**Background**

A logistics operator moves urgent goods between sites that have no runway. Vans take too long, and a helicopter needs a pilot and a large landing ground. The operator wants an unmanned, electric lift-plus-cruise cargo drone: it takes off and lands vertically, and flies between sites on its wing. About 40 aircraft a year are planned.

**Goals**

- Carry 100 kg of cargo at a take-off mass of no more than 400 kg.
- Fly 100 km on one charge, including take-off and landing.
- Take a load 450 mm wide, 400 mm high and 950 mm long, put in from the ground at a height of no more than 600 mm.
- Land under control with full cargo after any one lift motor has failed.

**Constraints**

- Landing pad: no more than 10 m wide and 7 m long over turning rotors. Shelter height: no more than 2.4 m, also while loading.
- Storage bay: 3.5 m wide and 7 m long. Outer parts may be taken off for storage.
- Structure: 2 g in wing-borne flight and at a level touchdown.
- The electrical system has a nominal 355 V, to suit the operator's chargers.
- Ground crew must be able to stop all motors with a switch to IEC 60947-5-1, in a 22 mm panel hole, without coming within 500 mm of any propeller's disc. No single broken wire in the stop circuit may stop the motors in flight.
- It works outdoors, in rain and strong sun, from unprepared level ground.

# The design

## What one failed motor demands

The layout comes to 445 kg with full cargo, so I size the structure for that and not for the 400 kg allowed. Four lift rotors can't stay balanced after one stops. Eight can stay level: the opposite one is throttled back and six carry the aircraft, at 445 × 9.81 / 6 = 728 N each. With a fifth added for control, each rotor station is designed for 875 N, also with the other rotor of its boom stopped.

In normal hover a rotor gives about 550 N. A disc of 1,620 mm needs 5.7 kW ideally, or about 9.6 kW at 60% efficiency. At 2,100 rpm that is 44 N m. The direct-drive motor is rated at 40 N m and peaks at 60, so it can hover only for take-off and landing, not continuously. With six rotors the torque rises to 44 × 728 / 550 = 58 N m, which leaves almost nothing for control: 875 N is a load for the structure, not a thrust that the motor can give.

## Four booms under a high wing

Two rows of rotors on each side keep the discs beside each other: 1,700 mm between rows leaves 80 mm between 1,620 mm rotors, or about 55 mm as they lean toward each other. How much of that the wing and booms take up by flexing has still to be worked out. The inner booms run on aft and carry the tail, which leaves the middle free for the pusher.

Each lift motor leans 7° on a wedge, across its radius from the aircraft's centre: nearly square to it on the inner booms, and within 20° of square on the outer ones. Its thrust then adds to the yaw moment of its own torque. Upright motors would have to steer in yaw by torque alone.

The booms are 6061 box section, 100 × 120 × 1.5 mm. The outer front rotor has the longest lever, 1,868 mm to its wing bracket: 875 × 1.868 = 1,634 N m. Through the bolt holes the section modulus is about 18,100 mm³, so the stress is 90 MPa, against a yield of about 240. With the rear rotor stopped, the rear bracket is pulled with 875 × 1,868 / 217 = 7.5 kN, or 3.8 kN on each of two M8 screws. Bonded bulkheads carry these loads into the boom's side walls.

## Loading through the nose

A side door would open onto the battery packs and cut the pod's flank between its frames. A belly hatch would have under 300 mm of height below it. So the whole nose is the door. The hold behind it is 520 mm wide between the packs, 470 mm high above the rails and 1,070 mm long. The rails lie 505 mm above the ground.

The 4 mm ASA nose weighs about 8 kg. It swings up 67° on two curved arms. Fully open, two 250 N gas springs act at 135 mm and give 68 N m; the nose needs 8 × 9.81 × 0.65 = 51 N m. One spring alone gives 34 N m and would let it fall on a loader, so a locking sleeve must hold one rod out. Four toggle latches draw it against its seal.

## Sheet metal instead of laminate

Carbon sandwich would be lighter. But eight boom stations, four wing lugs and the wing joints all bring in bolt loads, and each would need inserts in a laminate. Carbon skins on aluminium spars would also strain the glue in the sun. I use 5052 skins, stretch-formed and bonded to aluminium spars and frames and to plywood ribs: 0.8 mm on the centre wing, 0.6 mm on the outer wings and pod, and 0.4 mm on the tail. This choice costs the mass target.

At 40 aircraft a year, one forming tool per skin is enough; only the deep cowl needs more. The other processes follow from the shapes:

- Frames, spars and brackets are laser-cut and bent, so their flanges are straight.
- Boom brackets and blocks are sawn from bar, with parallel ends cut to the spar's sweep.
- Motor wedges are turned, then milled on the leaning seat.
- Fairings and wing tips are formed ASA halves, which need draft and a seam.
- Servo covers and tail corners are printed in PA12.

## A wing that comes off at 1.5 m

The outer wing leaves with its boom. A 7075 joiner, 10 × 90 mm, passes in front of the centre spar and is held by two 12 mm shoulder screws 200 mm apart. Both outer rotors at 875 N give 1,750 × 1.7 = 2,975 N m at the outer screw. The joiner sees about 221 MPa there, against a yield of about 460, and the screw carries 16.6 kN, or 147 MPa in shear. A 16 mm steel spigot guides and carries the rear spar.

A driver reaches the screws through taped ports in the leading edge. The plugs sit at a rib above a hand hole.

## Cruise and steering

With a lift-to-drag ratio of 10, still to be proved, cruise drag is 437 N. At 32 m/s and 75% propeller efficiency the pusher needs 18.6 kW, or 63 N m at 2,800 rpm. Its motor is rated at 19 kW and 65 N m. At a ratio of 9 it would need 70 N m, so unless 10 is proved or the aircraft gets lighter, a stronger motor must go in. A tube and four struts lead its thrust to the motor frame and the longerons.

An aileron or flaperon needs about 627 Pa × 0.95 × 0.178² × 0.25 = 4.7 N m at that speed. Elevators and rudders need about 2 N m. One type of servo, rated at 10 N m, suits all nine surfaces. Arm and horn are both 60 mm, so surface and servo turn alike.

## Touchdown on bent tubes

The rear legs carry six sevenths of the weight. At 2 g each takes 3.74 kN, 355 mm outside its support tube: 1,328 N m. A 35 × 2.5 tube sees 685 MPa, so it is tempered 42CrMo4, with a yield of about 900. Even a solid 6061 bar of that diameter would see 315 MPa, above its yield. The front legs carry little and are 6061.

## Power, leads and the stop circuit

Four bought packs of 355 V and 14 Ah hold 19.9 kWh. They stand beside the hold and feed a distribution box on the deck above it. Fused leads pass through windows in the front spar, run between the spars, and drop into the booms. The lift controllers hang below the booms in the air, each near its motor, and the pusher's hangs under the belly.

Two main contactors work in parallel, and each can carry all motors. Each has its own fuse, plugs and stop contact, so one open circuit drops only one of them. The button opens both. If one has welded shut the motors stay live, so the flight computer must also cut every throttle when both stop contacts open. The button sits on the tail of the right inner boom, 770 mm behind the nearest rotor disc.

## Building and servicing it

The pod's frame comes first, with the pusher mount and avionics. Then follow the flanks, skids, packs, centre wing, outer wings, booms and tail. The door is hung while the roof is still off. Propellers go on last. Packs leave through the nose, avionics are reached by a roof hatch, and each servo has a screwed cover.

## Check against the brief

- **Payload of 100 kg within 400 kg: missed.** The estimate is 345 kg empty and 445 kg full. At 400 kg it carries 55 kg. At least 45 kg, and whatever the stronger lift motors add, must come out of the structure. The metal skins weigh only about 35 kg and the spars 15 kg, so booms, nose and pod frames must change to carbon with them, and the saving has still to be worked out.
- **Range of 100 km with full cargo: missed on this estimate, to be tested.** Cruise takes 437 N × 100 km / 0.7 = 17.3 kWh, and two minutes of hover, with motor losses, about 2.7 kWh. That is just over the whole charge, with no reserve and nothing for the 28 V supply. The lighter structure would cut cruise to 17.3 × 400 / 445 = 15.6 kWh and leave 1.6 kWh for both. Flight tests must prove the lift-to-drag ratio of 10, for at 9 cruise takes 15.6 × 10 / 9 = 17.3 kWh again and nothing is left.
- **Cargo size and loading height: met,** with 520 × 470 × 1,070 mm at 505 mm. The rails are 435 mm apart, so a load 450 mm wide rests on only 7.5 mm of each; loads of that width or less need a board across them.
- **One motor out: missed on this estimate.** Staying level needs 58 of 60 N m. Opposite rotors turn the same way, so losing an outer pair also leaves about 700 N m of yaw, more than the remaining thrust can balance. The lift motors and their controllers must give 44 × 875 / 550 = 70 N m, and opposite rotors must yaw the aircraft opposite ways, so that shutting down a pair leaves no yaw. The model below has none of the changes asked for here, and all of them, the lighter structure too, must be in it before release.
- **Pad: met,** 9.0 m wide and 6.0 m long over the rotors.
- **Height: met,** 2.1 m at the nose probe with the door open.
- **Storage: met,** 3.1 m wide without the outer wings and with the inner rotors parked along their booms; the length stays 6.0 m.
- **2 g and flutter: to be tested.** The members worked out above stay below yield, but the wing's spars and skins at 2 g must be worked out before release, and no load test has been made.
- **355 V: met,** with four 355 V packs in parallel.
- **Stop switch: met** for place (770 mm against 500), panel hole and separate channels; both channels are to be tested on each aircraft. Still open are the throttle cut for a welded contactor, and IEC 60947-5-1, which the switch's order must name.
- **Rain and sun: to be tested.** The lift motors are open to the air and rely on varnish and bearing seals.
- **Unprepared ground: to be tested.** Stones and sinking skids take from the pusher's ground clearance.
- **40 a year: not costed.**

One more weak spot: the pusher's tips pass 110 mm above the ground. A touchdown more than about 9° tail-low would strike them. Before touchdown the flight computer must stop the pusher and hold it with one blade straight up, so that none points at the ground; its motor needs a sensor for that position.

design.py (build123d, millimetres) builds the pieces and their assembly, and ends with product, the parts list, where each made piece names the folder of its shop programs. Its other words: bodies: what moves as one, the first standing still; joins: how the copies of a body hold; joints: a tree, each at 0 in the pose drawn; flexible: thin and springy; stops: copies that meet at the end of a range; loops: pins that close a linkage; followers: pushed along until they touch; cables: drawn only; order: each copy with the way it comes from, and how far; show: about six seconds of the product at work; set: formed after fitting; carries: the load of its use; yearly: how many are made in a year; spec: the ratings, loads, sizes and flows of such a product; drives: what moves each axis; tools: tool points with their payload; balances: it walks, flies, swims or balances. Part 1 of 6:

FILE: design.py
"""FP-981C lift-plus-cruise cargo aircraft. X runs toward the left wing, Y aft, Z up; side is 1 on the left and -1 on the right."""
import math
from bisect import bisect
from collections import namedtuple
from functools import cache
from string import ascii_uppercase as LETTERS

from build123d import *


X, Y, Z = Vector(1, 0, 0), Vector(0, 1, 0), Vector(0, 0, 1)
LEFT, RIGHT, UPPER, LOWER, FRONT, REAR = 1, -1, 1, -1, 1, -1
SIDES = {LEFT: "Left", RIGHT: "Right"}
ENDS = {FRONT: "front", REAR: "rear"}
STANDING, HANGING = (Align.CENTER, Align.CENTER, Align.MIN), (Align.CENTER, Align.CENTER, Align.MAX)
BOND, SEAM, COVER_GAP = 0.1, 0.18, 0.5  # glue line; bonded seam between two shells; gap round a screwed cover
BEDDING = 0.08
TRIM_GAP = 1  # between a routed edge and what passes it

# Rated loads: 875 N from each lift rotor, also with the other rotor of its boom stopped; 2 g in wing-borne flight and at touchdown.

POD_ROWS = [  # y, half width, belly, crown
    (-1765, 32, 558, 622), (-1720, 108, 484, 692), (-1600, 207, 402, 798), (-1400, 309, 338, 938), (-1220, 377, 309, 1052), (-810, 477, 288, 1246),
    (-400, 505, 288, 1312), (180, 482, 314, 1292), (500, 428, 376, 1248), (800, 343, 478, 1164), (1050, 244, 594, 1058), (1215, 158, 688, 962)]
POD_FULLNESS = (0.055, 0.155)  # how far shoulders and bilges stand out from an ellipse
HUMP, HUMP_ANGLE, HUMP_SPREAD, HUMP_Y = 0.07, 61, 12, (-800, -380, 300, 720)  # raised back over the wing
POD_WALL, NOSE_WALL, KEEL_STRAP, LIMBER_GAP = 0.6, 4, 30, 3
NOSE_Y, TAIL_Y = POD_ROWS[0][0], POD_ROWS[-1][0]
NOSE_SEAM, CHEEK_Z, CHIN_SEAM, CHIN_Z, COWL_SEAM = -810, 675, -1220, 435, 660
SEAM_R, SKIN_ROUTED_R = 48, 7.5  # inside corners of routed edges
VENT, VENT_AT, LEG_WAY, LEG_WAY_Z = (106, 160, 16), (861, 720), 45, 412
PROBE_Z, PROBE_LENGTH = 590, 200
LATCHES = [(NOSE_SEAM, 716), (CHIN_SEAM, 395)]  # y, z
ROOF_TABS, ROOF_SCREW, ROOF_CLEAT = (-660, -440), (244, -778), (16, 16, 44)
ROOF_HATCH, ROOF_HATCH_Y, ROOF_HATCH_TABS = (380, 380, 80), -490, (-590, -390)
ROOT_FILLET, SEAM_STRIP = 14, (12, 1.5)
DOOR_SEAL = (12, 8, 1.2)  # width, height, and how far its lip stands into the door's way
COWL_TABS, COWL_TOP_TABS = [(COWL_SEAM, 680), (COWL_SEAM, 960)], [(COWL_SEAM, 1202)]
TAB, TAB_PITCH = (40, 14, 6), 24
HATCH_AERIALS, ROOF_AERIAL, TOP_BLADE, BELLY_BLADE = [(-90, -590), (90, -590)], (0, 490), (0, 300), (60, -1065)  # x, y
AERIAL_STUD = 12

# ---- Cargo door: the nose swings up on two swan-neck arms, and two gas springs hold it there
Foot = namedtuple("Foot", "at length width thick screws")  # a fitting's flange inside the nose; at: x, y
ARM_FOOT, SPRING_FOOT = Foot((34, -856), 80, 20, 4, (-30, 30)), Foot((275, -1150), 104, 22, 3, (-42, 0, 42))
DOOR_AXIS_Z, DOOR_ARM, DOOR_PIN, DOOR_PLAY = 1246, (62, 86), (8, 12), 0.3  # arm: the radii of its neck; pin: shoulder screw, ISO 7379
DOOR_BRACKET, DOOR_BRACKET_REACH, DOOR_BRACKET_RIVETS = (30, 18, 3), 14.5, (10, 26)
SPRING_ANCHOR_Z, SPRING_PIVOT = 1052, (-1125, 960)
GAS_LENGTH, GAS_STROKE, GAS_ROD, GAS_TUBE, GAS_EYE, GAS_END, GAS_GUIDE = 585, 250, 8, (18, 292), (16, 10), 20, 26
LATCH_LENGTH, LATCH_WIDTH, LATCH_T, LATCH_WIRE, LATCH_REACH, LATCH_SETBACK = 60, 20, 1, 2.5, 22, 12  # reach of the bail and setback from the seam, of the lever's pivot
LATCH_PIVOT_Z, LATCH_KNUCKLE, BAIL_PIVOT, LATCH_HOLES, LATCH_RIVET = 7, 5.5, (-6, 5), (-10, -28), 3
CATCH_AT, CATCH_HOLES, LEVER_THROW, BAIL_THROW = 18.9, (8, 5.5), 90, 100  # the door's seal draws the catch up to the bail

# ---- Inside the pod
FLOOR_Z, FLOOR_T, FLOOR_Y, FLOOR_HALF, FLOOR_BAY_HALF = 496, 1.2, (-870, 340), 280, 415
FLOOR_HOLE, FLOOR_HOLES = 240, (-560, -230, 150)
KEEL, KEEL_X, KEEL_Y, RAIL = (30, 50, 2), 230, (FLOOR_Y[0], 430), (25, 8)
FRAME_T, FRAME_RIM, DOOR_FRAME_Y, BULKHEAD_Y = 2.5, 45, -740, 628
CARGO_TOP, CARGO_Y, HANGER_W, FRAME_FLANGE, FRAME_BEND, CROSS_BEAM = 975, -150, 36, 22, 8, 800
LONGERON, LONGERON_WALL, LONGERON_X, LONGERON_Z = 20, 1.5, 235, (610, 1030)
WEB_T, WEB_BEND, WEB_FLANGE, WEB_HOLE = 1, 2, 24, 140
DECK_Z, DECK_T, DECK_Y, DECK_HALF = LONGERON_Z[1] + LONGERON / 2, 1.5, (-730, -130), 245
PACK, PACK_FOOT, PACK_X, PACK_Y = (150, 280, 350), (22, 5), 335, (-565, -225)
BEARER, BEARER_PITCH = (20, 30, 1.5), 116
LUG, LUG_X = (50, 150, 6), 192
Unit = namedtuple("Unit", "size at")
POWER_BOX, CONVERTER, COMPUTER = Unit((300, 160, 130), (0, -440)), Unit((120, 150, 45), (150, -640)), Unit((120, 150, 55), (0, -640))
RADIO, RESERVE = Unit((120, 150, 35), (-150, -640)), Unit((70, 150, 28), (-185, -240))
BOARD, BOARD_Y, BOARD_HOLES, BOARD_POST = (200, 90, 2.4), -240, (188, 78), 8
HOOD, HOOD_LIP, HOOD_POST = (230, 120, 0.8), 8, 50
OUTLET_PITCH, OUTLET_LOW = 56, 70  # the box has its motor outlets in two staggered rows
BOARD_SOCKETS = {"master": (-76, -26), "radio": (-58, -26), "computer B": (-40, -26), "coils B": (-14, -26), "coils A": (14, -26), "computer A": (40, -26), "supply": (76, -26),
                 "reserve": (-82, 0), "right tail": (-76, 26), "right wing": (-40, 26), "stop B": (-14, 26), "stop A": (14, 26), "left wing": (40, 26), "left tail": (76, 26)}
CHANNELS = {LEFT: "A", RIGHT: "B"}
MASTER_AT, MASTER_CASE, MASTER_BUSH, MASTER_LEVER, MASTER_THROW, CHARGE_X = (-80, 1115), (29, 19, 20), 12, 17.5, 26, 90  # on the door frame
STOP_Y, PANEL_HOLE = 3130, 22.5  # the stop button is on the tail of the right inner boom, clear of all propellers; IEC 60947-5-1 D22
STOP_BARREL, STOP_COLLAR, STOP_NUT, STOP_HEAD = (22, 13), (29.5, 11), (29, 6), (40, 19)  # diameter, height
STOP_RISE, STOP_TRAVEL, STOP_STEM, STOP_DEPTH, STOP_BLOCK = 39, 5, 18, 47, (10, 38)
ALTIMETER, ALTIMETER_AT = (70, 70, 40), (-70, 350)

# ---- Skids
SKID_D, SKID_WALL, SKID_X, SKID_Y, SKID_KNEE, SKID_RISE, SKID_BEND = 35, 3, 675, (-1155, 640), -940, 22, 400
LEG_WALL = {FRONT: 4, REAR: 2.5}  # the rear pair carries six sevenths of the weight and is of tempered steel
LEG_Y, LEG_TOP, LEG_LEAN, LEG_BEND, LEG_INNER, LEG_SHORT = (-795, 185), 415, 22, 280, 110, 22
SOCKET_D, SOCKET_WALL, SOCKET_SPAN, SOCKET_BOLTS = 40, 2.2, (8, 115), (52, 92)
TEE_LENGTH, TEE_BOLTS, TEE_HOLE = 110, 76, 6.1  # each socket is welded to a sleeve that is bolted on the skid, so the skid keeps its temper
SKID_Z, PLUG_HEAD, PLUG_SHANK, PLUG_PRESS = SOCKET_D / 2, 8, 15, 0.6
CROSS_D, CROSS_WALL, CROSS_LENGTH, CROSS_BLOCK, CROSS_BOLTS = 50, 8, 640, (30, 90, 70), 66

Panel = namedtuple("Panel", "root tip camber wall rear linkage arcs")  # root, tip: x, leading edge, chord, thickness; rear: rear spar to trailing edge
WING_Z, WING_JOINT, DIHEDRAL = 1122, 1500, 1.6
CENTRE = Panel((-WING_JOINT, -340, 920, 140), (WING_JOINT, -340, 920, 140), 0.16, 0.8, 240, LOWER, 12)
OUTER = Panel((3, *CENTRE.tip[1:]), (2745, 345, 580, 68), 0.16, 0.6, 240, LOWER, 36)
TIP_LENGTH, TIP_WALL, TIP_PLATE_T = 227, 1.6, 3
TIP_EDGE = 1.9  # half the trailing edge, which is thicker than the wing's by the formed wall
TIP_RAKE, TIP_TRAIL, TIP_THINNING = (72, 98), (14, -64), (-15, -25)  # over the tip's length: the straight and the curved share
LIGHT_Y, LIGHT_LENGTH, PRINT_WALL = 600, 26, 2
WING_ROOT, WING_BOX_Y, WING_ROOT_R = 240, (-92, 368), 30  # inside the pod the skins close only the box between the spars
STRAP_SHARE = 0.012  # of the chord, covered by the strap behind each leading-edge seam
CREST = 0.3  # share of the chord at which the section is thickest
Spar = namedtuple("Spar", "panel end start stop thick radius flange")
CENTRE_SPARS = {FRONT: Spar(CENTRE, FRONT, -1495, 1495, 3, 12, 42), REAR: Spar(CENTRE, REAR, -1495, 1495, 1.5, 6, 24)}
OUTER_SPARS = {FRONT: Spar(OUTER, FRONT, 14, 2790, 2, 8, 30), REAR: Spar(OUTER, REAR, 4, 2758, 1.5, 6, 24)}
FRONT_SPAR_SHIFT, RIB_T, LOAD_RIB_T, END_RIB_T, RIB_RIM = 20, 4, 12, 8, 14
SPAR_WINDOW, SPAR_WINDOW_X, PROBE_LEAD_ALONG = (100, 60, 12), 62, 800
CENTRE_RIBS, CENTRE_NOSE_RIBS, SOCKET_RIB = (128, *range(372, 1105, 122), 1348), range(250, 1105, 122), 1226
OUTER_RIBS = (165, 310, 450, 590, 730, 872, 1118, 1245, 1370, 1495, 1850, 2020, 2390, 2560, 2725)
OUTER_NOSE_RIBS = (20, 165, 310, 450, 590, 730, 872, 995, 1118, 1240, 1370, 1495, 1610, 1880, 2170, 2400)
JOINT_NOSE_RIBS = (SOCKET_RIB, CENTRE_RIBS[-1], 1485)  # of the centre panel, ahead of the joiner
CENTRE_ROOT_RIB, OUTER_ROOT_RIB = 250, 50
STRINGER, STRINGER_BEND, STRINGER_NOTCH, NOSE_SHARE, BOX_SHARES = (15, 10, 0.8), 1, (24, 13), 0.18, (0.39, 0.465, 0.54, 0.615)
Stringers = namedtuple("Stringers", "panel length starts upper lower")  # upper, lower: shares of the chord along which they run under each skin
STRINGERS = {"Centre stringer": Stringers(CENTRE, 2940, (-1470,), BOX_SHARES, ()), "Centre nose stringer": Stringers(CENTRE, 1230, (-1475, 245), (NOSE_SHARE,), ()),
             "Outer stringer": Stringers(OUTER, 1550, (60,), (NOSE_SHARE, *BOX_SHARES), BOX_SHARES[:2]),
             "Inboard stringer": Stringers(OUTER, 820, (60,), (), BOX_SHARES[2:]), "Outboard stringer": Stringers(OUTER, 480, (1112,), (), BOX_SHARES[2:])}
JOINER_T, JOINER_BEND, JOINER_REACH, JOINER_HEIGHT = 10, 100, 290, 90
WING_PIN, WING_PINS_X, PIN_SOCKET, PIN_BLOCK, PIN_PORT, PORT_TAPE = (12, 20), (1250, 1450), 8.5, (40, 40, 25), 20, (40, 0.2)  # shoulder screws, ISO 7379
SPIGOT_D, SPIGOT_CHAMFER, SPIGOT_SPAN, SPIGOT_BLOCK, SPIGOT_BLOCK_AT, SPIGOT_BLOCK_BOLTS = 16, 1, (1421, 1541), (35, 40, 30), (1525, 14), 16  # at: x, and how far under the spigot
HAND_HOLE, HAND_HOLE_AT = 100, (1287, 150)  # under the plugs of the wing joint
HATCH, HATCH_AT = (120, 88, 8), (-29, -160)  # over each servo, from the middle of its hinge
COVER_LAP, COVER_PROUD = 6, 1.5
VANE_X, VANE_NUT = 830, 2.3
FIN_CANT, TAIL_HEIGHT = 20, 763
HOOP_D, HOOP_WALL, HOOP_BEND, HOOP_FOOT_Y, HOOP_TOP_Y, HOOP_START = 30, 1.5, 220, 2665, 3275, 18
FIN = Panel((-20, 2412, 798, 81), (687, 3062, 500, 55), 0, 0.4, 223, UPPER, 28)
STABILISER = Panel((-1030, 3155, 500, 55), (1030, 3155, 500, 55), 0, 0.4, 200, LOWER, 12)
FIN_SPAR, STABILISER_SPAR = Spar(FIN, REAR, 20, 756, 1.5, 2, 16), Spar(STABILISER, REAR, -1003, 1003, 1.5, 2, 16)
FIN_RIBS, STABILISER_RIBS, CORNER_SEAM, CORNER_WALL = (170, 300, 640), (-999, -790, -470, -170, 170, 470, 790, 999), 3350, 2.5
CORNER_SPIGOT, RIB_FORK = 9, 12
CLEAT_LEG, CLEAT_T, CLEAT_Z = 28, 9, 5
HOOP_FOOT, HOOP_FOOT_AT, HOOP_FOOT_BOLTS, SPAR_FOOT = (50, 130, 50), (-11, 15), (-32, 62), (25, 40, 40)

Section = namedtuple("Section", "nose chord droop")
WING_SECTION, TAIL_SECTION, SURFACE_WALL, SURFACE_EDGE = Section(22, 178, 3), Section(15, 140, 0), 0.4, 1
EDGE_STRIP, SURFACE_RIB_PITCH, HORN_RIVETS = 10, 158, [(-26, 16), (-26, 60)]
AILERON_LENGTH, ELEVATOR_LENGTH, RUDDER_LENGTH = 950, 632, 620
FLAPERON_AT, AILERON_AT, RUDDER_AT, ELEVATORS_AT = 990, 2235, 437, (640, 0, -640)  # along the rear spars
WING_THROW, TAIL_THROW = 20, 25
HINGE_GAP, HINGE_D, HINGE_WALL, HINGE_PLAY, HINGE_BLOCK, HINGE_ROD_OVER, BRACKET_T = 60, 8, 1, 2.5, 12, 24, 2  # the rod is drawn h9; the play lets a surface grow in the sun
HINGE_BRACKET_T, HINGE_BRACKET_H, HINGE_RIVETS_AT = 3, 28, (7, 8)
ROD_EXIT = 10  # holes in the wing tips and the tail's corners through which the hinge rods are drawn
BUSH_D, BUSH_LENGTH, BUSH_FLANGE, BUSH_PRESS = 10, 10, (15, 1), 0.06  # flanged bush 8 x 10 x 10, shut in by the bracket
LINK, ARM, ARM_T = 150, 60, 4  # pushrod between centres; servo arm and horn
SERVO, SERVO_FACE, SERVO_SHAFT, SERVO_HOLES, SERVO_SOCKET_PITCH = (70, 64, 33), -15, 16, (56, 22), 24
ROD_END_FEMALE_D = 5  # bore in the ball (H7)
ROD_END_FEMALE_TH = 5  # thread
ROD_END_FEMALE_B = 8  # ball width
ROD_END_FEMALE_C = 6  # eye width
ROD_END_FEMALE_HEAD = 16  # eye diameter
ROD_END_FEMALE_BALL = 11.11  # ball diameter
ROD_END_FEMALE_H = 27  # ball's centre to the end of the shank
ROD_END_FEMALE_TL = 11  # thread length
ROD_END_FEMALE_NECK = 9  # shank diameter
ROD_END_FEMALE_AF = 9  # hexagon across flats
ROD_END_FEMALE_HEX = 4  # hexagon length
BALL_WIDTH, ROD_END_REACH, ROD_END_THREAD = ROD_END_FEMALE_B, ROD_END_FEMALE_H, ROD_END_FEMALE_TL  # ISO 12240-4 series K, M5
BALL_WASHER, JAM_NUT = (5.3, 10, 1), (5, 8, 2.5)  # ISO 7089 and ISO 4035, M5
LINK_SIDE = BALL_WIDTH / 2 + BALL_WASHER[2]
BRACKET_RIVETS, BRACKET_FOOT = (12, 24), 16

Boom = namedtuple("Boom", "x z pitch roll aft lean drops")  # drops: where its two power leads come down, behind the front spar
BOOM_W, BOOM_H, BOOM_R, BOOM_WALL = 100, 120, 20, 1.5
ROTOR_Y, BOOM_OVER = 1550, 32
INNER_BOOM = Boom(1450, 990, 1, 0, 3200, {FRONT: 135, REAR: 45}, {FRONT: 150, REAR: 195})
OUTER_BOOM = Boom(3150, 1072, -0.7, DIHEDRAL, ROTOR_Y + BOOM_OVER, {FRONT: -45, REAR: -135}, {FRONT: 60, REAR: 105})
BOOM_BRACKET_W, BOOM_BRACKET_T, BOOM_BOLT_X = 60, {INNER_BOOM.x: 25, OUTER_BOOM.x: 20}, 20
BOOM_BRACKET_H = {(INNER_BOOM.x, FRONT): 100, (INNER_BOOM.x, REAR): 100, (OUTER_BOOM.x, FRONT): 70, (OUTER_BOOM.x, REAR): 65}
TAIL_DROP, FIN_LEAD_Y, LEAD_HOLE, SLEEVE_D, SLEEVE_WALL = 240, 2860, 25, 12, 1.5
COLLAR, COLLAR_Y, TAIL_CAP = (110, 130, 25), -135, 110
WEDGE_D, WEDGE_TOP_D, WEDGE_H, WEDGE_OVER, WEDGE_BORE, WEDGE_FOOT, MOTOR_LEAN, WEDGE_BOLTS = 98, 88, 44, 6, 40, 14, 7, 44
Bulkhead = namedtuple("Bulkhead", "thick thread bolt_x slot")  # slot: the width of the opening between its two bolts
BOOM_BULKHEAD = Bulkhead(15, 8, BOOM_BOLT_X, LEAD_HOLE)  # one under each wing bracket
MOTOR_BULKHEAD = Bulkhead(10, 6, WEDGE_BOLTS / 2, 32)  # two under each motor wedge
BULKHEAD_SLOT, BULKHEAD_WINDOW, BULKHEAD_WINDOW_X, DRAIN_NOTCH = 92, (80, 14), 35, (16, 6)
FAIRING_R, FAIRING_WAIST, FAIRING_SPAN, FAIRING_ARCS, FAIRING_NECK, FAIRING_WALL, FAIRING_DRAFT = 76, -8, (-73, 74), (82, 160), 80, 1.6, 3
ESC, ESC_Y, ESC_TOP, ESC_FINS, ESC_LEAD_Y = (104, 230, 42), 188, -70, 30, 410
ESC_RIB, ESC_RIB_PITCH, ESC_RIBS = (3, 4), 18, 8
BAND_W, BAND_T, BAND_PITCH = 12, 0.8, 198
SADDLE_T, SADDLE_CHEEK, SADDLE_EAR, SADDLE_SCREW = 2, 26, (18, 30), (19, -86)

# ---- Motors and propellers
Motor = namedtuple("Motor", "d height base bearing teeth foot hub pilot yoke")  # bearing: bore, outside, width; foot, hub: screws, thread, circle; yoke: the steel behind the magnets
LIFT_MOTOR = Motor(150, 106, 84, (25, 47, 12), 36, (4, 6, 66), (6, 6, 60), 20, 2.5)  # bearings 6005
PUSHER_MOTOR = Motor(200, 115, 192, (30, 55, 13), 36, (6, 8, 132), (6, 8, 75), 25, 3)  # bearings 6006
Propeller = namedtuple("Propeller", "blades hub rows")  # hub: diameter, height; rows: radius, chord, pitch angle, thickness, rise
LIFT_ROTOR = Propeller(2, (96, 32), [(25, 72, 0, 28, 0), (90, 84, 13, 24, 1), (170, 120, 19, 17, 3), (280, 128, 17, 13, 6), (450, 104, 13, 9, 12),
                                     (620, 76, 10, 6, 18), (750, 50, 9, 4, 23), (810, 18, 8, 2, 25)])
PUSHER = Propeller(3, (120, 47), [(35, 60, 20, 32, 0), (110, 70, 32, 26, 0), (220, 100, 30, 18, 0), (350, 106, 23, 13, 0), (500, 88, 17, 9, 0),
                                  (630, 60, 14, 6, 0), (710, 30, 13, 3, 0)])
HUB_PLATE_T = 3
ROTOR_ANGLES = {"left inner front": 101, "left inner rear": 103, "left outer front": 44, "left outer rear": 82,
                "right inner front": 59, "right inner rear": 65, "right outer front": 81, "right outer rear": 5}
PUSHER_Z, PUSHER_BASE_Y, PUSHER_ANGLE = 820, 1160, 35
THRUST_TUBE_D, THRUST_TUBE_WALL, THRUST_FLANGE_D, THRUST_FLANGE_T = 80, 1.5, 160, 6
STRUT_D, STRUT_WALL, STRUT_CIRCLE, STRUT_FOOT, STRUT_BOLTS = 16, 1.5, 176, (76, 26, 5), 56
PUSHER_ESC, PUSHER_ESC_AT, PYLON, PYLON_SCREWS = (160, 220, 30), (0, 420, 262), (150, 130), (180, 100)
BELLY_LEADS = {LEFT: (40, 400, 22), RIGHT: (-40, 440, 40)}  # x, y, hole

# ---- Cables
POWER_D, PACK_LEAD_D, PHASE_D, TRUNK_D, SIGNAL_D = 12, 16, 6, 6, 4
POWER_Z, SIGNAL_Z, TRUNK_LANE = 1148, WING_Z + WING_SECTION.droop, 42  # the lane runs ahead of the rear spar
STOP_LANES, PROBE_LANE = (272, 304), 304  # behind the front spar
PUSHER_LANE, POWER_WAYS, SIGNAL_WAYS = 26, (44, 62, 80, 98), (44, 60, 76, 92)  # x, through the windows of the front spar
Connector = namedtuple("Connector", "thread plug length flats way")  # way: the hole in a load rib that passes its plug
POWER_CONNECTOR, SIGNAL_CONNECTOR, CHARGE_INLET = Connector(24, 24, 60, 30, 30), Connector(16, 15, 45, 19, 20), Connector(24, 26, 20, 30, 0)

# ---- Standard fasteners
PITCH = {3: 0.5, 4: 0.7, 5: 0.8, 6: 1, 8: 1.25, 10: 1.5, 12: 1.75}
CLEARANCE = {3: 3.4, 4: 4.5, 5: 5.5, 6: 6.6, 8: 8.4, 12: 12.2}
CAP_HEADS = {3: (5.5, 2.5), 4: (7, 3), 5: (8.5, 4), 6: (10, 5), 8: (13, 6), 12: (18, 10)}  # ISO 4762: head, key
LOCK_NUTS = {5: (8, 4.7, 6.2), 6: (10, 5.2, 7), 8: (13, 6.8, 9.2), 12: (18, 10.8, 14.4)}  # ISO 7040: flats, hexagon, height
SHOULDER_SCREWS = {8: (13, 5.5, 4, 6, 11), 12: (18, 8, 6, 10, 16)}  # ISO 7379: head, its height, key, thread, its length
LARGE_WASHERS = {6: (6.4, 18, 1.6), 8: (8.4, 24, 2)}  # ISO 7093: bore, outside, thickness
RIVET_D, RIVET_HOLE, SINK_D = 4, 4.1, 17.9
RIVET_NUT, RIVET_NUT_HEAD = (9, 15.5), (13, 1.5)  # M6: diameter, length
RIVET_GRIPS = {"Hinge rivet": HINGE_BRACKET_T + FIN_SPAR.thick, "Servo rivet": BRACKET_T + FIN_SPAR.thick, "Door rivet": DOOR_BRACKET[2] + FRAME_T}
LATCH_GRIPS = {"Latch rivet": LATCH_T + POD_WALL + 2 * BOND, "Catch rivet": LATCH_T + NOSE_WALL + BOND}
BLIND_GRIPS = {"Blind rivet": WEB_T + LONGERON_WALL, "Keel rivet": WEB_T + KEEL[2], "Flange rivet": WEB_T + FRAME_T, "Beam rivet": FRAME_T + LONGERON_WALL}


# ======== Shared features

Bore = namedtuple("Bore", "at along d depth kind", defaults=["plain"])  # kind: plain, socket (reamed, ending in the drill's point), reamed, sunk, tapped (through) or blind (tapped)
Sheet = namedtuple("Sheet", "outline thick radius flanges", defaults=[0, ()])  # flange: from, to, angle, straight length; it lies to the right of its edge


def sided(place, side):
    """Where the opposite hand of a piece lies, for a place on the left."""
    if side == LEFT:
        return place
    plane = Plane(place)
    flip = lambda v: Vector(-v.X, v.Y, v.Z)
    return Plane(flip(plane.origin), -flip(plane.x_dir), flip(plane.z_dir)).location


def handed(part, side):
    return part if side == LEFT else part.mirror(Plane.YZ)


def point(place, x=0, y=0, z=0):
    return (place * Pos(x, y, z)).position


def way(place, direction=Z):
    return point(place, *direction) - place.position


def facing(at, direction):
    return Plane(at, z_dir=direction).location


def parting_plane(direction):
    return Plane(direction * SEAM / 2, z_dir=direction)


def grid(x, y):
    return [(a * x / 2, b * y / 2) for a in (-1, 1) for b in (-1, 1)]


def circle_of(count, d, start=0):
    return [Rot(0, 0, start + 360 * k / count) * Pos(d / 2, 0, 0) for k in range(count)]


def under(seats, d, depth, kind="plain", start=0, within=Location()):
    """The holes along the shanks of screws whose heads lie at seats, in the coordinates of the piece placed at within."""
    local = [within.inverse() * seat for seat in seats]
    return [Bore(point(seat, z=-start), -way(seat), d, depth, kind) for seat in local]


def drill(bores):
    """Cuts holes into the part being built."""
    cutters = []
    for bore in bores:
        plane = Plane(bore.at, z_dir=bore.along)
        cutter = Solid.make_cylinder(bore.d / 2, bore.depth, plane)
        if bore.kind == "blind":
            cutter += Solid.make_cylinder(round(bore.d - PITCH[bore.d] + 0.01, 1) / 2, bore.depth + 3 * PITCH[bore.d], plane)
        if bore.kind == "socket":
            cutter += Solid.make_cone(bore.d / 2, 0.05, 0.3 * bore.d, plane.offset(bore.depth))
        if bore.kind == "sunk":
            cutter += Solid.make_cone(SINK_D / 2, bore.d / 2, (SINK_D - bore.d) / 2, plane)
        cutters.append(cutter)
    if cutters:
        add(cutters, mode=Mode.SUBTRACT)


def folded(sheet, bores=()):
    """A sheet part: its web stands on Z = 0, and a positive angle folds a flange up."""
    with BuildPart() as part:
        extrude(sheet.outline, sheet.thick, dir=Z)
        for start, stop, angle, length in sheet.flanges:
            edge, up = Vector(stop) - Vector(start), math.copysign(1, angle)
            out = edge.normalized().cross(Z)
            axis = Axis(Vector(start) + Z * (sheet.thick / 2 + up * (sheet.radius + sheet.thick / 2)), out.cross(Z) * up)
            root = Face(Wire.make_polygon([Vector(start), Vector(stop), Vector(stop) + Z * sheet.thick, Vector(start) + Z * sheet.thick]))
            revolve(root, axis, abs(angle))
            extrude(root.rotate(axis, abs(angle)), length, dir=out.rotate(Axis((0, 0, 0), axis.direction), abs(angle)))
        drill(bores)
    return part.part


def rounded_polygon(corners, radius):
    with BuildSketch() as sketch:
        with BuildLine():
            FilletPolyline(*corners, radius=radius, close=True)
        make_face()
    return sketch.sketch


def pear(big, small, length):
    """Two circles, length apart along X, and their common tangents."""
    s = (big - small) / length
    c = math.sqrt(1 - s * s)
    with BuildSketch() as sketch:
        with BuildLine():
            nose = ThreePointArc((big * s, big * c), (-big, 0), (big * s, -big * c))
            tail = ThreePointArc((length + small * s, -small * c), (length + small, 0), (length + small * s, small * c))
            Line(nose @ 1, tail @ 0)
            Line(tail @ 1, nose @ 0)
        make_face()
    return sketch.sketch


def tube(d, wall, length, bores=(), start=0):
    with BuildPart() as part:
        with BuildSketch(Plane.XY.offset(start)):
            Circle(d / 2)
            Circle(d / 2 - wall, mode=Mode.SUBTRACT)
        extrude(amount=length)
        drill(bores)
    return part.part


def bent_tube(d, wall, corners, radius, bores=()):
    with BuildPart() as part:
        with BuildLine() as path:
            FilletPolyline(*corners, radius=radius)
        with BuildSketch(Plane(corners[0], z_dir=corners[1] - corners[0])):
            Circle(d / 2)
            Circle(d / 2 - wall, mode=Mode.SUBTRACT)
        sweep(path=path.wire())
        drill(bores)
    return part.part


def box_tube(width, height, wall, radius, span, bores=()):
    """A box section along Y."""
    with BuildPart() as part:
        with BuildSketch(Plane.XZ.offset(-span[1])):
            RectangleRounded(width, height, radius)
            RectangleRounded(width - 2 * wall, height - 2 * wall, radius - wall, mode=Mode.SUBTRACT)
        extrude(amount=span[1] - span[0])
        drill(bores)
    return part.part


def solve(function, low, high):
    """Where function changes sign between low and high."""
    below = function(low) < 0
    for _ in range(24):
        middle = (low + high) / 2
        low, high = (middle, high) if (function(middle) < 0) == below else (low, middle)
    return low


# ======== The pod's lines

def from_nose(y):
    """A measure along the pod that grows evenly round its blunt tip."""
    return math.sqrt(y - NOSE_Y + 4)


@cache
def pod_row(y):
    """Half width, belly and crown at y, on blended parabolas through the rows."""
    runs, run = [from_nose(row[0]) for row in POD_ROWS], from_nose(y)
    k = min(max(bisect(runs, run) - 1, 0), len(runs) - 2)
    share = min(max((run - runs[k]) / (runs[k + 1] - runs[k]), 0), 1)

    def parabola(middle, column):
        middle = min(max(middle, 1), len(runs) - 2)
        three = range(middle - 1, middle + 2)
        return sum(POD_ROWS[a][column] * math.prod((run - runs[b]) / (runs[a] - runs[b]) for b in three if b != a) for a in three)

    return [parabola(k, column) * (1 - share) + parabola(k + 1, column) * share for column in (1, 2, 3)]


def ease(value, start, stop):
    share = min(max((value - start) / (stop - start), 0), 1)
    return share - math.sin(2 * math.pi * share) / (2 * math.pi)


def pod_point(y, angle, wall=0):
    """A point of the section at y, wall under the surface. The angle runs from the left flank over the crown."""
    half, belly, crown = pod_row(y)
    c, s = math.cos(math.radians(angle)), math.sin(math.radians(angle))
    full = (POD_FULLNESS[0] * (1 + s) + POD_FULLNESS[1] * (1 - s)) / 2 * (half / max(row[1] for row in POD_ROWS)) ** 1.5
    hump = HUMP * (ease(y, *HUMP_Y[:2]) - ease(y, *HUMP_Y[2:]))
    swell = 1 + full * abs(2 * s * c) ** 2.7 + hump * sum(math.exp(-((angle - a) / HUMP_SPREAD) ** 2) for a in (HUMP_ANGLE, 180 - HUMP_ANGLE))
    outside = Vector(half * swell * c, y, (belly + crown) / 2 + (crown - belly) / 2 * swell * s)
    if not wall:
        return outside
    normal = pod_plane(y - wall / 2, angle).z_dir
    return outside - Vector(normal.X, 0, normal.Z) * (wall / (1 - normal.Y ** 2))


def pod_plane(y, angle):
    """The tangent plane of the pod: X aft, Z outward."""
    aft, across = pod_point(y + 0.1, angle) - pod_point(y - 0.1, angle), pod_point(y, angle + 0.05) - pod_point(y, angle - 0.05)
    return Plane(pod_point(y, angle), aft, aft.cross(across))


def flank_angle(y, z, wall=0):
    return solve(lambda a: pod_point(y, a, wall).Z - z, -90, 90)


def crown_place(x, y, face=UPPER):
    return pod_plane(y, solve(lambda a: pod_point(y, a).X - x, 0, 180 * face)).location


def on_pod(at, direction=Y):
    """The place on the pod's surface under a point near it: X toward direction, Z outward."""
    for _ in range(2):
        half, belly, crown = pod_row(at.Y)
        plane = pod_plane(at.Y, math.degrees(math.atan2((2 * at.Z - belly - crown) / (crown - belly), at.X / half)))
        at -= plane.z_dir * (at - plane.origin).dot(plane.z_dir)
    return Plane(at, direction - plane.z_dir * direction.dot(plane.z_dir), plane.z_dir).location


def above_pod(place, x, y):
    """How far a point of a tangent plane lies outside the pod."""
    at = point(place, x, y)
    return (at - on_pod(at).position).dot(way(place))


def shell_seat(place, x):
    """The seat on the pod of a screw that stands square to a tangent plane."""
    return place * Pos(x, 0, 1.5 * BOND - above_pod(place, x, 0))


def pod_section(y, wall, count=36):
    step = 360 / count
    angles = [-90 + (k + 0.5) * step for k in range(count)]
    points = [pod_point(y, a, wall) for a in angles]
    handles = [(pod_point(y, a + 0.25, wall) - pod_point(y, a - 0.25, wall)) * (step / 1.5) for a in angles]
    return Wire([Edge.make_bezier(points[k - 1], points[k - 1] + handles[k - 1], points[k] - handles[k] * 0.999, points[k]) for k in range(count)])


@cache
def pod_body(wall=0, count=44):
    """The whole pod, wall under its surface; inside it is shut at the nose and open at the tail. The sections crowd toward both ends."""
    return Solid.make_loft([pod_section(NOSE_Y + wall + (TAIL_Y - NOSE_Y) * math.sin(math.pi / 2 * k / count) ** 2, wall) for k in range(count + 1)])


# ======== Aerofoils

def station(panel, x):
    share = (x - panel.root[0]) / (panel.tip[0] - panel.root[0])
    return [a + (b - a) * share for a, b in zip(panel.root[1:], panel.tip[1:])]


def foil_point(panel, x, u, face, wall=0):
    """NACA four-digit thickness on a camber line that peaks at CREST. The point lies u squared of the chord behind the leading edge."""
    lead, chord, thick = station(panel, x)
    s = u * u
    half = 5 * (0.2969 * u - 0.126 * s - 0.3516 * s ** 2 + 0.2843 * s ** 3 - 0.1036 * s ** 4)
    arch = s / CREST * (abs(1 - s) / (1 - CREST)) ** (1 / CREST - 1)
    outside = Vector(x, lead + chord * s, face * (thick * half + (panel.wall + SEAM / 2) * s) + panel.camber * thick * arch)
    if not wall:
        return outside
    aft = foil_point(panel, x, u + 1e-4, face) - foil_point(panel, x, u - 1e-4, face)
    normal = (foil_point(panel, x + 1, u, face) - outside).cross(aft).normalized() * face
    return outside - Vector(0, normal.Y, normal.Z) * (wall / (1 - normal.X ** 2))


def foil_height(panel, x, y, face, wall=0):
    return foil_point(panel, x, solve(lambda u: foil_point(panel, x, u, face, wall).Y - y, 0, 1.02), face, wall).Z


def arcs_through(points):
    return [Edge.make_three_point_arc(*points[k:k + 3]) for k in range(0, len(points) - 2, 2)]


def closed(*chains):
    """A wire of arcs through each chain of points, with straight lines from one chain to the next."""
    edges = []
    for chain, following in zip(chains, chains[1:] + chains[:1]):
        edges += arcs_through(chain)
        if (chain[-1] - following[0]).length > 1e-4:
            edges.append(Edge.make_line(chain[-1], following[0]))
    return Wire(edges)


def foil_chain(panel, x, face, wall=0, last=1):
    return [foil_point(panel, x, last * (k / (2 * panel.arcs)) ** 1.2, face, wall) for k in range(2 * panel.arcs + 1)]


def skin_blank(panel, face, outside=0, inside=None):
    """One skin of a panel before it is trimmed."""
    inside = panel.wall if inside is None else inside
    sections = []
    for x in (panel.root[0], panel.tip[0]):
        outer, inner = (foil_chain(panel, x, face, wall) for wall in (outside, inside))
        sections.append(closed(outer, [Vector(x, outer[-1].Y, inner[-1].Z), *inner[-2::-1]]))
    return Solid.make_loft(sections, ruled=True)


def nose_chain(panel, x, wall, share=STRAP_SHARE):
    """Round the leading edge, from the lower skin to the upper."""
    lead, chord, _ = station(panel, x)
    last = {face: solve(lambda u: foil_point(panel, x, u, face, wall).Y - lead - share * chord, 0, 1) for face in (UPPER, LOWER)}
    return [foil_point(panel, x, last[face] * k / 6, face, wall) for face, steps in ((LOWER, range(6, 0, -1)), (UPPER, range(7))) for k in steps]


def nose_line(panel):
    """In the panel: Y along the leading edge, Z forward."""
    lead = station(panel, 0)[0]
    return Plane((0, lead, 0), -Z, Vector(1, station(panel, 1)[0] - lead).cross(Z)).location


def nose_layer(panel, span, outside, inside):
    """What lies between two depths under the leading edge, in the coordinates of the nose line."""
    return Solid.make_loft([nose_line(panel).inverse() * closed(nose_chain(panel, x, outside), nose_chain(panel, x, inside)[::-1]) for x in span], ruled=True)


def foil_ring(panel, row, wall=0, last=1):
    """A whole section of the sizes in row."""
    even = panel._replace(root=row, tip=(row[0] + 1, *row[1:]))
    edges = [Edge.make_spline([foil_point(even, row[0], last * k / 12, face, wall) for k in range(13)], parameters=list(range(13))) for face in (UPPER, LOWER)]
    return Wire([*edges, Edge.make_line(edges[0] @ 1, edges[1] @ 1)])


def boom_place(boom):
    return Pos(boom.x, 0, boom.z) * Rot(0, -boom.roll, 0) * Rot(boom.pitch, 0, 0)


CENTRE_PLACE = Pos(0, 0, WING_Z)
OUTER_PLACE = Pos(WING_JOINT, 0, WING_Z) * Rot(0, -DIHEDRAL, 0)
TIP_PLACE = OUTER_PLACE * Pos(OUTER.tip[0] + SEAM, 0, 0)
FIN_ROOT_PLACE = boom_place(INNER_BOOM) * Pos(0, 0, BOOM_H / 2)
FIN_PLACE = FIN_ROOT_PLACE * Rot(0, -90 - FIN_CANT, 0)
TAIL_PLACE = FIN_ROOT_PLACE * Pos(-INNER_BOOM.x, 0, 0)
STABILISER_PLACE = TAIL_PLACE * Pos(0, 0, TAIL_HEIGHT)
PANEL_PLACES = {CENTRE: CENTRE_PLACE, OUTER: OUTER_PLACE, FIN: FIN_PLACE, STABILISER: STABILISER_PLACE}
HOOP_BASE = Vector(INNER_BOOM.x, HOOP_FOOT_Y, 0)
HOOP_KNEE = Vector(INNER_BOOM.x - TAIL_HEIGHT * math.tan(math.radians(FIN_CANT)), HOOP_TOP_Y, TAIL_HEIGHT)
HOOP_LEG = (HOOP_KNEE - HOOP_BASE).normalized()


def tip_panel(x):
    """The straight panel that touches the raked tip at x."""
    def row(x):
        t = x / TIP_LENGTH
        lead, trail, thin = (straight * t + curved * t ** power for (straight, curved), power in ((TIP_RAKE, 4), (TIP_TRAIL, 6), (TIP_THINNING, 4)))
        return x, OUTER.tip[1] + lead, OUTER.tip[2] + trail - lead, OUTER.tip[3] + thin

    return OUTER._replace(root=row(x), tip=row(x + 0.1), wall=TIP_EDGE)


def tip_body(face, wall=0, over=0):
    """One side of the wing tip, wall under the surface; it reaches past the parting plane, and by over past both ends."""
    sections = []
    for k in range(11):
        x = (TIP_LENGTH + 2 * over) * k / 10 - over
        panel, depth = tip_panel(x), 2 + over
        lead, chord, _ = station(panel, x)
        slant = math.hypot(1, sum(station(panel, x + 1)[:2]) - lead - chord)
        last = math.sqrt(1 - (0.8 * wall or 1) * slant / chord)
        chain = [foil_point(panel, x, last * n / 24, face, wall) for n in range(25)]
        edge = [chain[-1]] if wall else [chain[-1], chain[-1] + Vector(0, slant, -face)]
        foot = [Vector(x, edge[-1].Y + depth / 8, -face * depth), Vector(x, chain[0].Y - depth / 8, -face * depth)]
        sections.append(Wire([Edge.make_spline(chain, parameters=list(range(25))), *Wire.make_polygon([*edge, *foot, chain[0]], close=False).edges()]))
    return Solid.make_loft(sections)


def corner_body(wall=0):
    """The bend from the left fin into the stabiliser, in the tail's coordinates. The fin's sweep dies away along it."""
    turn = 90 - FIN_CANT
    start = point(TAIL_PLACE.inverse() * FIN_PLACE, FIN.tip[0] + BOND, FIN.tip[1])
    stop = Vector(STABILISER.tip[0] + BOND, STABILISER.tip[1], TAIL_HEIGHT)
    knee, weight, rings = Vector(HOOP_KNEE.X, stop.Y, TAIL_HEIGHT), 0.7, []
    for k in range(9):
        t = k / 8 + (k - 4) / 1000 * bool(wall)
        shares = ((1 - t) ** 2, 2 * weight * t * (1 - t), t * t)
        at = (start * shares[0] + knee * shares[1] + stop * shares[2]) / sum(shares)
        rings.append(Pos(at) * Rot(0, -90 - FIN_CANT - turn * t, 0) * foil_ring(STABILISER, (0, 0, *STABILISER.tip[2:]), wall, 0.96 if wall else 1))
    return Solid.make_loft(rings)


def corner_spigot(panel, wall, last, over=0):
    """Reaches from the corner under the skins of the fin or the stabiliser."""
    place, stop = TAIL_PLACE.inverse() * PANEL_PLACES[panel], panel.tip[0]
    return Solid.make_loft([place * foil_ring(panel, (x, *station(panel, x)), wall, last) for x in (stop - CORNER_SPIGOT - over, stop + 1 + over)], ruled=True)


def station_place(boom, end):
    """On the boom's axis under a lift motor, with Y toward the wing."""
    return boom_place(boom) * Pos(0, -end * ROTOR_Y, 0) * Rot(0, 0, 90 - 90 * end)


def wedge_place(boom, end):
    return boom_place(boom) * Pos(0, -end * ROTOR_Y, BOOM_H / 2) * Rot(0, 0, boom.lean[end])


WEDGE_TOP = Pos(0, 0, WEDGE_H) * Rot(MOTOR_LEAN, 0, 0)
PUSHER_PLACE = Plane((0, PUSHER_BASE_Y, PUSHER_Z), X, Y).location


def propeller(sizes, motor):
    """Turns anticlockwise about Z and pulls toward +Z."""
    hub_d, hub_h = sizes.hub
    sections = []
    for radius, chord, angle, thick, rise in sizes.rows:
        camber = thick * min(radius / 800, 0.3)
        ends = Vector(0, chord * 0.45, 0), Vector(0, -chord * 0.55, 0)
        lens = closed([ends[0], Z * (camber + thick / 2), ends[1]], [ends[1], Z * (camber - thick / 2), ends[0]])
        sections.append(Pos(radius, 0, hub_h / 2 + rise - camber) * Rot(angle, 0, 0) * lens)
    with BuildPart() as part:
        Cylinder(hub_d / 2, hub_h, align=STANDING)
        with PolarLocations(0, sizes.blades):
            add(Solid.make_loft(sections))
        Hole(motor.pilot / 2 + 0.05)
        with PolarLocations(motor.hub[2] / 2, motor.hub[0]):
            Hole(CLEARANCE[motor.hub[1]] / 2)
    return part.part


# ======== Pod shells

@cache
def pod_wall(wall):
    return pod_body() - pod_body(wall)


def pod_shell(start, stop, low=(-600, -600), high=(600, 1400), wall=POD_WALL):
    """The wall between two stations, within the corners low and high (x, z)."""
    with BuildPart() as part:
        add(pod_wall(wall))
        with Locations((low[0], start, low[1])):
            Box(high[0] - low[0], stop - start, high[1] - low[1], align=Align.MIN, mode=Mode.INTERSECT)
    return part.part


def seam_tab(y, z, upright=False):
    """On the left flank, where a tab bridges a seam; X runs across the seam."""
    return pod_plane(y, flank_angle(y, z)).location * Rot(0, 0, 90 * upright)


# Each tab: its place, and the shells under its two screws
TABS = ([(seam_tab(y, WING_Z, True), ("side", "roof")) for y in ROOF_TABS] + [(crown_place(ROOF_HATCH[0] / 2, y) * Rot(0, 0, 90), ("roof", "hatch")) for y in ROOF_HATCH_TABS]
        + [(seam_tab(*at), ("side", "cowl")) for at in COWL_TABS] + [(seam_tab(*at), ("roof", "cowl")) for at in COWL_TOP_TABS])


def tab_screws(shell, sides=(LEFT,)):
    return [sided(place * Pos((k - 0.5) * TAB_PITCH, 0, 0), side) for side in sides for place, shells in TABS for k in (0, 1) if shells[k] == shell]


def through_shell(seats, d):
    return under(seats, d, NOSE_WALL + 8, start=-4)


def latch_place(at):
    """On the pod's side, under the lever's pivot; X points to the door."""
    seam, middle = seam_tab(*at), sum(LATCH_HOLES) / 2
    return on_pod(point(seam, LATCH_SETBACK - middle), -way(seam, X)) * Pos(-middle, 0, BOND / 2)


def catch_place(at):
    latch = latch_place(at)
    return on_pod(point(latch, CATCH_AT + CATCH_HOLES[0]), way(latch, X)) * Pos(-CATCH_HOLES[0], 0, 0)


def latch_seats(at):
    return [latch_place(at) * Pos(x, 0, LATCH_T) for x in LATCH_HOLES]


def catch_seats(at):
    return [catch_place(at) * Pos(CATCH_HOLES[0], k * CATCH_HOLES[1], LATCH_T) for k in (-1, 1)]


def foot_place(foot):
    """On the nose, over the middle of a fitting's flange: X aft along its bend, Y inboard."""
    place = crown_place(*foot.at)
    return Plane(place.position, way(place).cross(X), way(place)).location


def foot_seats(foot):
    return [shell_seat(foot_place(foot), x) for x in foot.screws]


def nose_side_of_seam():
    """All that lies ahead of the nose seam, seen from the side (y, z)."""
    return rounded_polygon([(NOSE_Y - 100, 100), (CHIN_SEAM, 100), (CHIN_SEAM, CHIN_Z), (NOSE_SEAM, CHEEK_Z), (NOSE_SEAM, 1400), (NOSE_Y - 100, 1400)], SEAM_R)


PROBE_PLACE = facing((0, NOSE_Y, PROBE_Z), -Y)


def nose_holes():
    fittings = [sided(seat, side) for side in SIDES for foot in (ARM_FOOT, SPRING_FOOT) for seat in foot_seats(foot)]
    catches = [sided(seat, side) for side in SIDES for at in LATCHES for seat in catch_seats(at)]
    return through_shell(fittings, CLEARANCE[5]) + through_shell(catches, LATCH_RIVET + BOND) + through_shell([PROBE_PLACE], AERIAL_STUD + 0.5)


def make_nose():
    with BuildPart() as part:
        add(pod_shell(NOSE_Y - 10, NOSE_SEAM + 10, wall=NOSE_WALL))
        extrude(Plane.YZ * nose_side_of_seam(), 600, both=True, mode=Mode.INTERSECT)
        drill(nose_holes())
    return part.part


def pod_side_openings():
    """Seen from the side (y, z): the nose opening and the wing's saddle."""
    saddle = [(p.Y, p.Z + WING_Z) for p in foil_chain(CENTRE, 0, LOWER, -TRIM_GAP)]
    with BuildSketch() as sketch:
        with BuildLine():
            for k in range(0, len(saddle) - 2, 2):
                ThreePointArc(*saddle[k:k + 3])
            Polyline(saddle[-1], (saddle[-1][0] + 20, WING_Z + 2), (saddle[-1][0] + 20, WING_Z + 60), (saddle[0][0], WING_Z + 60), saddle[0])
        make_face()
        add(Pos(COVER_GAP, 0) * nose_side_of_seam())
    return sketch.sketch


def pod_side_holes(side):
    x, y, d = BELLY_LEADS[side]
    holes = through_shell(tab_screws("side"), CLEARANCE[4]) + through_shell([crown_place(abs(x), y, LOWER)], d)
    holes += through_shell([seat for at in LATCHES for seat in latch_seats(at)], LATCH_RIVET + BOND)
    holes += [Bore(seam_tab(y, LEG_WAY_Z).position + X * 0.7 * LEG_WAY, -X, LEG_WAY, 1.4 * LEG_WAY) for y in LEG_Y]
    if side == LEFT:
        return holes + through_shell([crown_place(*BELLY_BLADE, LOWER)], AERIAL_STUD + 0.5)
    return holes + through_shell([crown_place(abs(ALTIMETER_AT[0]), DOOR_FRAME_Y + ALTIMETER[2] / 2, LOWER)], 25)  # altimeter window


def make_pod_side(side):
    with BuildPart() as part:
        add(pod_shell(CHIN_SEAM - 10, COWL_SEAM, low=(SEAM / 2, 0), high=(600, WING_Z)))
        extrude(Plane.YZ * pod_side_openings(), 600, both=True, mode=Mode.SUBTRACT)
        drill(pod_side_holes(side))
    return handed(part.part, side)


def roof_openings():
    """Seen from above: the roof's edge follows the wing's upper skin."""
    chain = foil_chain(CENTRE, 0, UPPER, -TRIM_GAP)
    edge = [(pod_point(p.Y, flank_angle(p.Y, WING_Z + p.Z + TRIM_GAP, POD_WALL), POD_WALL).X, p.Y) for p in chain]
    with BuildSketch() as sketch:
        with BuildLine():
            for k in range(0, len(edge) - 2, 2):
                last = ThreePointArc(*edge[k:k + 3])
            run_out = JernArc(last @ 1, last % 1, 20, -100) @ 1
            Polyline(run_out, (520, run_out.Y), (520, edge[0][1]), edge[0])
        make_face()
        mirror(about=Plane.YZ)
    return sketch.sketch


def roof_hatch_outline(gap=0):
    with BuildSketch(mode=Mode.PRIVATE) as outline:
        with Locations((0, ROOF_HATCH_Y)):
            RectangleRounded(ROOF_HATCH[0] - 2 * gap, ROOF_HATCH[1] - 2 * gap, ROOF_HATCH[2] - gap)
    return outline.sketch


ROOF_CLEAT_TOP = on_pod(crown_place(*ROOF_SCREW).position + Y * 10)
ROOF_SCREW_SEAT = shell_seat(ROOF_CLEAT_TOP, -10)


def roof_holes():
    seats = tab_screws("roof", SIDES) + [sided(ROOF_SCREW_SEAT, side) for side in SIDES]
    return through_shell(seats, CLEARANCE[4]) + through_shell([crown_place(*at) for at in (ROOF_AERIAL, TOP_BLADE)], AERIAL_STUD + 0.5)


def make_roof():
    with BuildPart() as part:
        add(pod_shell(NOSE_SEAM + COVER_GAP, COWL_SEAM, low=(-600, WING_Z + COVER_GAP)))
        extrude(roof_openings() + roof_hatch_outline(), 1400, dir=Z, mode=Mode.SUBTRACT)
        drill(roof_holes())
    return part.part


def roof_hatch_holes():
    return through_shell(tab_screws("hatch", SIDES), CLEARANCE[4]) + through_shell([crown_place(*at) for at in HATCH_AERIALS], AERIAL_STUD + 0.5)


def make_roof_hatch():
    with BuildPart() as part:
        add(pod_wall(POD_WALL))
        extrude(Pos(0, 0, WING_Z) * roof_hatch_outline(COVER_GAP), 300, dir=Z, mode=Mode.INTERSECT)
        drill(roof_hatch_holes())
    return part.part


KEEL_STRAP_Y, KEEL_STRAP_DEPTH = (CHIN_SEAM + 20, COWL_SEAM - 5), POD_WALL + BOND


def make_keel_strap():
    """Laps the seam between the pod's two sides."""
    with BuildPart() as part:
        with Locations((0, sum(KEEL_STRAP_Y) / 2, 0)):
            Box(KEEL_STRAP, KEEL_STRAP_Y[1] - KEEL_STRAP_Y[0], FLOOR_Z, align=STANDING)
        add(pod_body(KEEL_STRAP_DEPTH), mode=Mode.INTERSECT)
        add(pod_body(KEEL_STRAP_DEPTH + POD_WALL), mode=Mode.SUBTRACT)
    return part.part


def vent_outline():
    """The air inlets of the cowl, seen from the side (y, z)."""
    with BuildSketch(mode=Mode.PRIVATE) as outline:
        with Locations(VENT_AT):
            RectangleRounded(*VENT)
    return outline.sketch


def cowl_holes():
    return through_shell(tab_screws("cowl", SIDES), CLEARANCE[4])


def make_cowl():
    with BuildPart() as part:
        add(pod_shell(COWL_SEAM + COVER_GAP, TAIL_Y + 10))
        extrude(Plane.YZ * vent_outline(), 600, both=True, mode=Mode.SUBTRACT)
        drill(cowl_holes())
    return part.part


def tab_sheet():
    with BuildSketch() as outline:
        SlotOverall(*TAB[:2])
    return Sheet(outline.sketch, TAB[2])


def tab_holes():
    return under([Pos(k * TAB_PITCH / 2, 0, TAB[2]) for k in (-1, 1)], 4, TAB[2], "tapped")


def make_seam_tab():
    return folded(tab_sheet(), tab_holes())

def make_pylon():
    """Carries the pusher's controller under the belly; its origin is on the controller's top."""
    with BuildPart() as part:
        with BuildSketch():
            RectangleRounded(*PYLON, 30)
        extrude(amount=140)
        with BuildSketch():
            RectangleRounded(PYLON_SCREWS[0] + 20, PYLON[1] + 6, 14)
        extrude(amount=5)
        with BuildSketch():
            RectangleRounded(PYLON[0] - 10, PYLON[1] - 10, 25)
            with Locations(grid(*PYLON_SCREWS)):
                Circle(CLEARANCE[5] / 2)
        extrude(amount=140, mode=Mode.SUBTRACT)
        add(Pos(-Vector(PUSHER_ESC_AT) - Z * BOND) * pod_body(), mode=Mode.SUBTRACT)
    return part.part


# ======== Seals: each is drawn as a wedge in straight lengths

def strip(sections):
    with BuildPart() as part:
        add(Solid.make_loft([Wire.make_polygon(corners) for corners in sections], ruled=True))
    return part.part


def along_seam(places, section):
    """A strip along places on the pod; its section is given to the right of the seam and outward."""
    sections = []
    for k, place in enumerate(places):
        run = places[min(k + 1, len(places) - 1)].position - places[max(k - 1, 0)].position
        across = run.cross(way(place)).normalized()
        sections.append([point(on_pod(place.position + across * x), z=z) for x, z in section])
    return strip(sections)


def round_pod(y, start, stop, count):
    return [pod_plane(y, start + (stop - start) * k / count).location for k in range(count + 1)]


DOOR_SEAL_SECTION = [(DOOR_SEAL[0], -POD_WALL - BOND / 2), (0, -POD_WALL - BOND / 2), (-DOOR_SEAL[2], -DOOR_SEAL[1])]
SEAM_STRIP_SECTION = [(SEAM_STRIP[0] / 2, BOND), (-SEAM_STRIP[0] / 2, BOND), (0, SEAM_STRIP[1])]


def make_door_seal(side):
    slant = [edge for edge in nose_side_of_seam().edges() if CHIN_Z - SEAM_R < edge.center().Y < CHEEK_Z + SEAM_R]
    spots = sorted({(round((edge @ (k / 12)).Y, 3), round((edge @ (k / 12)).X, 3)) for edge in slant for k in range(0, 13, 1 if edge.geom_type == GeomType.LINE else 3)})
    chin = round_pod(CHIN_SEAM, -89.9, flank_angle(CHIN_SEAM, spots[0][0]), 16)
    cheek = round_pod(NOSE_SEAM, flank_angle(NOSE_SEAM, spots[-1][0]), flank_angle(NOSE_SEAM, WING_Z - DOOR_SEAL[1]), 20)
    return handed(along_seam(chin[:-1] + [seam_tab(y, z) for z, y in spots] + cheek[1:], DOOR_SEAL_SECTION), side)


def make_roof_seal():
    start = flank_angle(NOSE_SEAM, WING_Z)
    return along_seam(round_pod(NOSE_SEAM, start, 180 - start, 32), DOOR_SEAL_SECTION)


def make_seam_strip(side):
    """Covers the seam between roof and side, from the door to the wing's fillet."""
    return handed(along_seam([seam_tab(y, WING_Z) for y in range(NOSE_SEAM + 5, CENTRE.root[1] - ROOT_FILLET, 25)], SEAM_STRIP_SECTION), side)


def make_hatch_seal(count=72):
    edge = roof_hatch_outline().wire()
    spots = [edge @ ((k + 0.02) / (count + 0.04)) for k in range(count + 1)]
    return along_seam([crown_place(at.X, at.Y) for at in spots], SEAM_STRIP_SECTION)


def make_root_fillet(side, count=24):
    """Fills the corner between wing and pod, all round the aerofoil."""
    def corner(k, height, outboard):
        at = foil_point(CENTRE, 0, abs(k) / count, UPPER if k > 0 else LOWER, -height) + Z * WING_Z
        return at + X * (seam_tab(at.Y, at.Z).position.X + outboard)

    return handed(strip([[corner(k, *at) for at in ((BOND, BOND), (ROOT_FILLET, BOND), (BOND, ROOT_FILLET))] for k in range(-count, count + 1)]), side)


# ======== Cargo door

DOOR_AXIS = Vector(DOOR_FRAME_Y - FRAME_T - DOOR_BRACKET_REACH, DOOR_AXIS_Z)  # y, z
SPRING_ANCHOR = Vector(DOOR_AXIS.X, SPRING_ANCHOR_Z)
SPRING_TRAVEL = GAS_LENGTH - (SPRING_ANCHOR - SPRING_PIVOT).length
DOOR_SWING = round(solve(lambda angle: (DOOR_AXIS + (Vector(SPRING_PIVOT) - DOOR_AXIS).rotate(Axis.Z, -angle) - SPRING_ANCHOR).length - GAS_LENGTH, 0, 90) - 0.01, 2)


@cache
def foot_depth(foot):
    """How far under the nose's outside a flat flange lies; it is bedded in adhesive."""
    return NOSE_WALL + BOND + max(above_pod(foot_place(foot), x, y) for x, y in grid(foot.length, foot.width))


def foot_bend(foot):
    """The two ends of the axis round which the flange is bent."""
    return [point(foot_place(foot), k * foot.length / 2, -foot.width / 2, -foot_depth(foot) - 2 * foot.thick) for k in (1, -1)]


def fitting_x(foot):
    """The inboard face of the fitting's web."""
    return foot_bend(foot)[0].X + foot.thick


def fitting_sheet(foot):
    """A hinge arm or a gas spring's lug, drawn in (y, z)."""
    aft, ahead = (Vector(end.Y, end.Z) for end in foot_bend(foot))
    inward, boss = (aft - ahead).normalized().cross(Z), DOOR_BRACKET[1] / 2 + 1
    with BuildSketch() as outline:
        if foot == ARM_FOOT:
            with Locations(DOOR_AXIS):
                Circle(DOOR_ARM[1])
                Circle(DOOR_ARM[0], mode=Mode.SUBTRACT)
                with Locations((0, ahead.Y - DOOR_AXIS_Z)):
                    Rectangle(200, 200, align=Align.MAX, mode=Mode.INTERSECT)
                with Locations((0, (boss - DOOR_ARM[1]) / 2)):
                    SlotCenterToCenter(DOOR_ARM[1] - boss, 2 * boss, rotation=90)
            Polygon(aft, ahead, ahead + inward * boss, *[DOOR_AXIS + (X * -r).rotate(Axis.Z, 45) for r in DOOR_ARM[::-1]], align=None)
        else:
            run = (aft - ahead).normalized() * boss
            Polygon(aft, ahead, ahead + inward * boss, inward * boss + SPRING_PIVOT - run, inward * boss + SPRING_PIVOT + run, aft + inward * boss, align=None)
    return Sheet(outline.sketch, foot.thick, foot.thick, [(aft, ahead, -way(foot_place(foot)).get_angle(X), foot.width)])


def fitting_place(foot):
    return Plane.YZ.offset(fitting_x(foot)).location


def foot_nuts(foot):
    return [foot_place(foot) * Pos(x, 0, -foot_depth(foot) - foot.thick) * Rot(180, 0, 0) for x in foot.screws]


def fitting_holes(foot):
    pivot = Bore(DOOR_AXIS, Z, BUSH_D, foot.thick, "reamed") if foot == ARM_FOOT else Bore(Vector(SPRING_PIVOT), Z, 6.1, foot.thick)
    return [pivot] + under(foot_nuts(foot), CLEARANCE[5], foot.thick, within=fitting_place(foot))


def make_door_fitting(foot, side):
    return handed(folded(fitting_sheet(foot), fitting_holes(foot)), side)


DOOR_BRACKET_SEATS = [facing((DOOR_BRACKET_REACH - DOOR_BRACKET[2], 0, -offset), -X) for offset in DOOR_BRACKET_RIVETS]


def door_bracket_sheet():
    """On the door frame; it carries a hinge pin or a gas spring."""
    length, height, thick = DOOR_BRACKET
    root = DOOR_BRACKET_REACH - 2 * thick
    with BuildSketch() as outline:
        with Locations((root, 0)):
            Rectangle(root + height / 2, height, align=(Align.MAX, Align.CENTER))
        fillet(outline.vertices().group_by(Axis.X)[0], height / 2 - 1)
    return Sheet(outline.sketch, thick, thick, [((root, -height / 2), (root, height / 2), -90, length)])


def door_bracket_holes():
    return [Bore(Vector(), Z, 6.1, DOOR_BRACKET[2])] + under(DOOR_BRACKET_SEATS, RIVET_HOLE, DOOR_BRACKET[2])


def make_door_bracket():
    return folded(door_bracket_sheet(), door_bracket_holes())


def gas_spring_eye(x, toward):
    """Adds an eye to the part being built."""
    with Locations((x, 0, 0)):
        Cylinder(GAS_EYE[0] / 2, GAS_EYE[1])
        with Locations((toward * GAS_END / 2, 0, 0)):
            Box(GAS_END, 0.8 * GAS_EYE[0], GAS_EYE[1])
        Cylinder((DOOR_PIN[0] + BOND) / 2, GAS_EYE[1], mode=Mode.SUBTRACT)
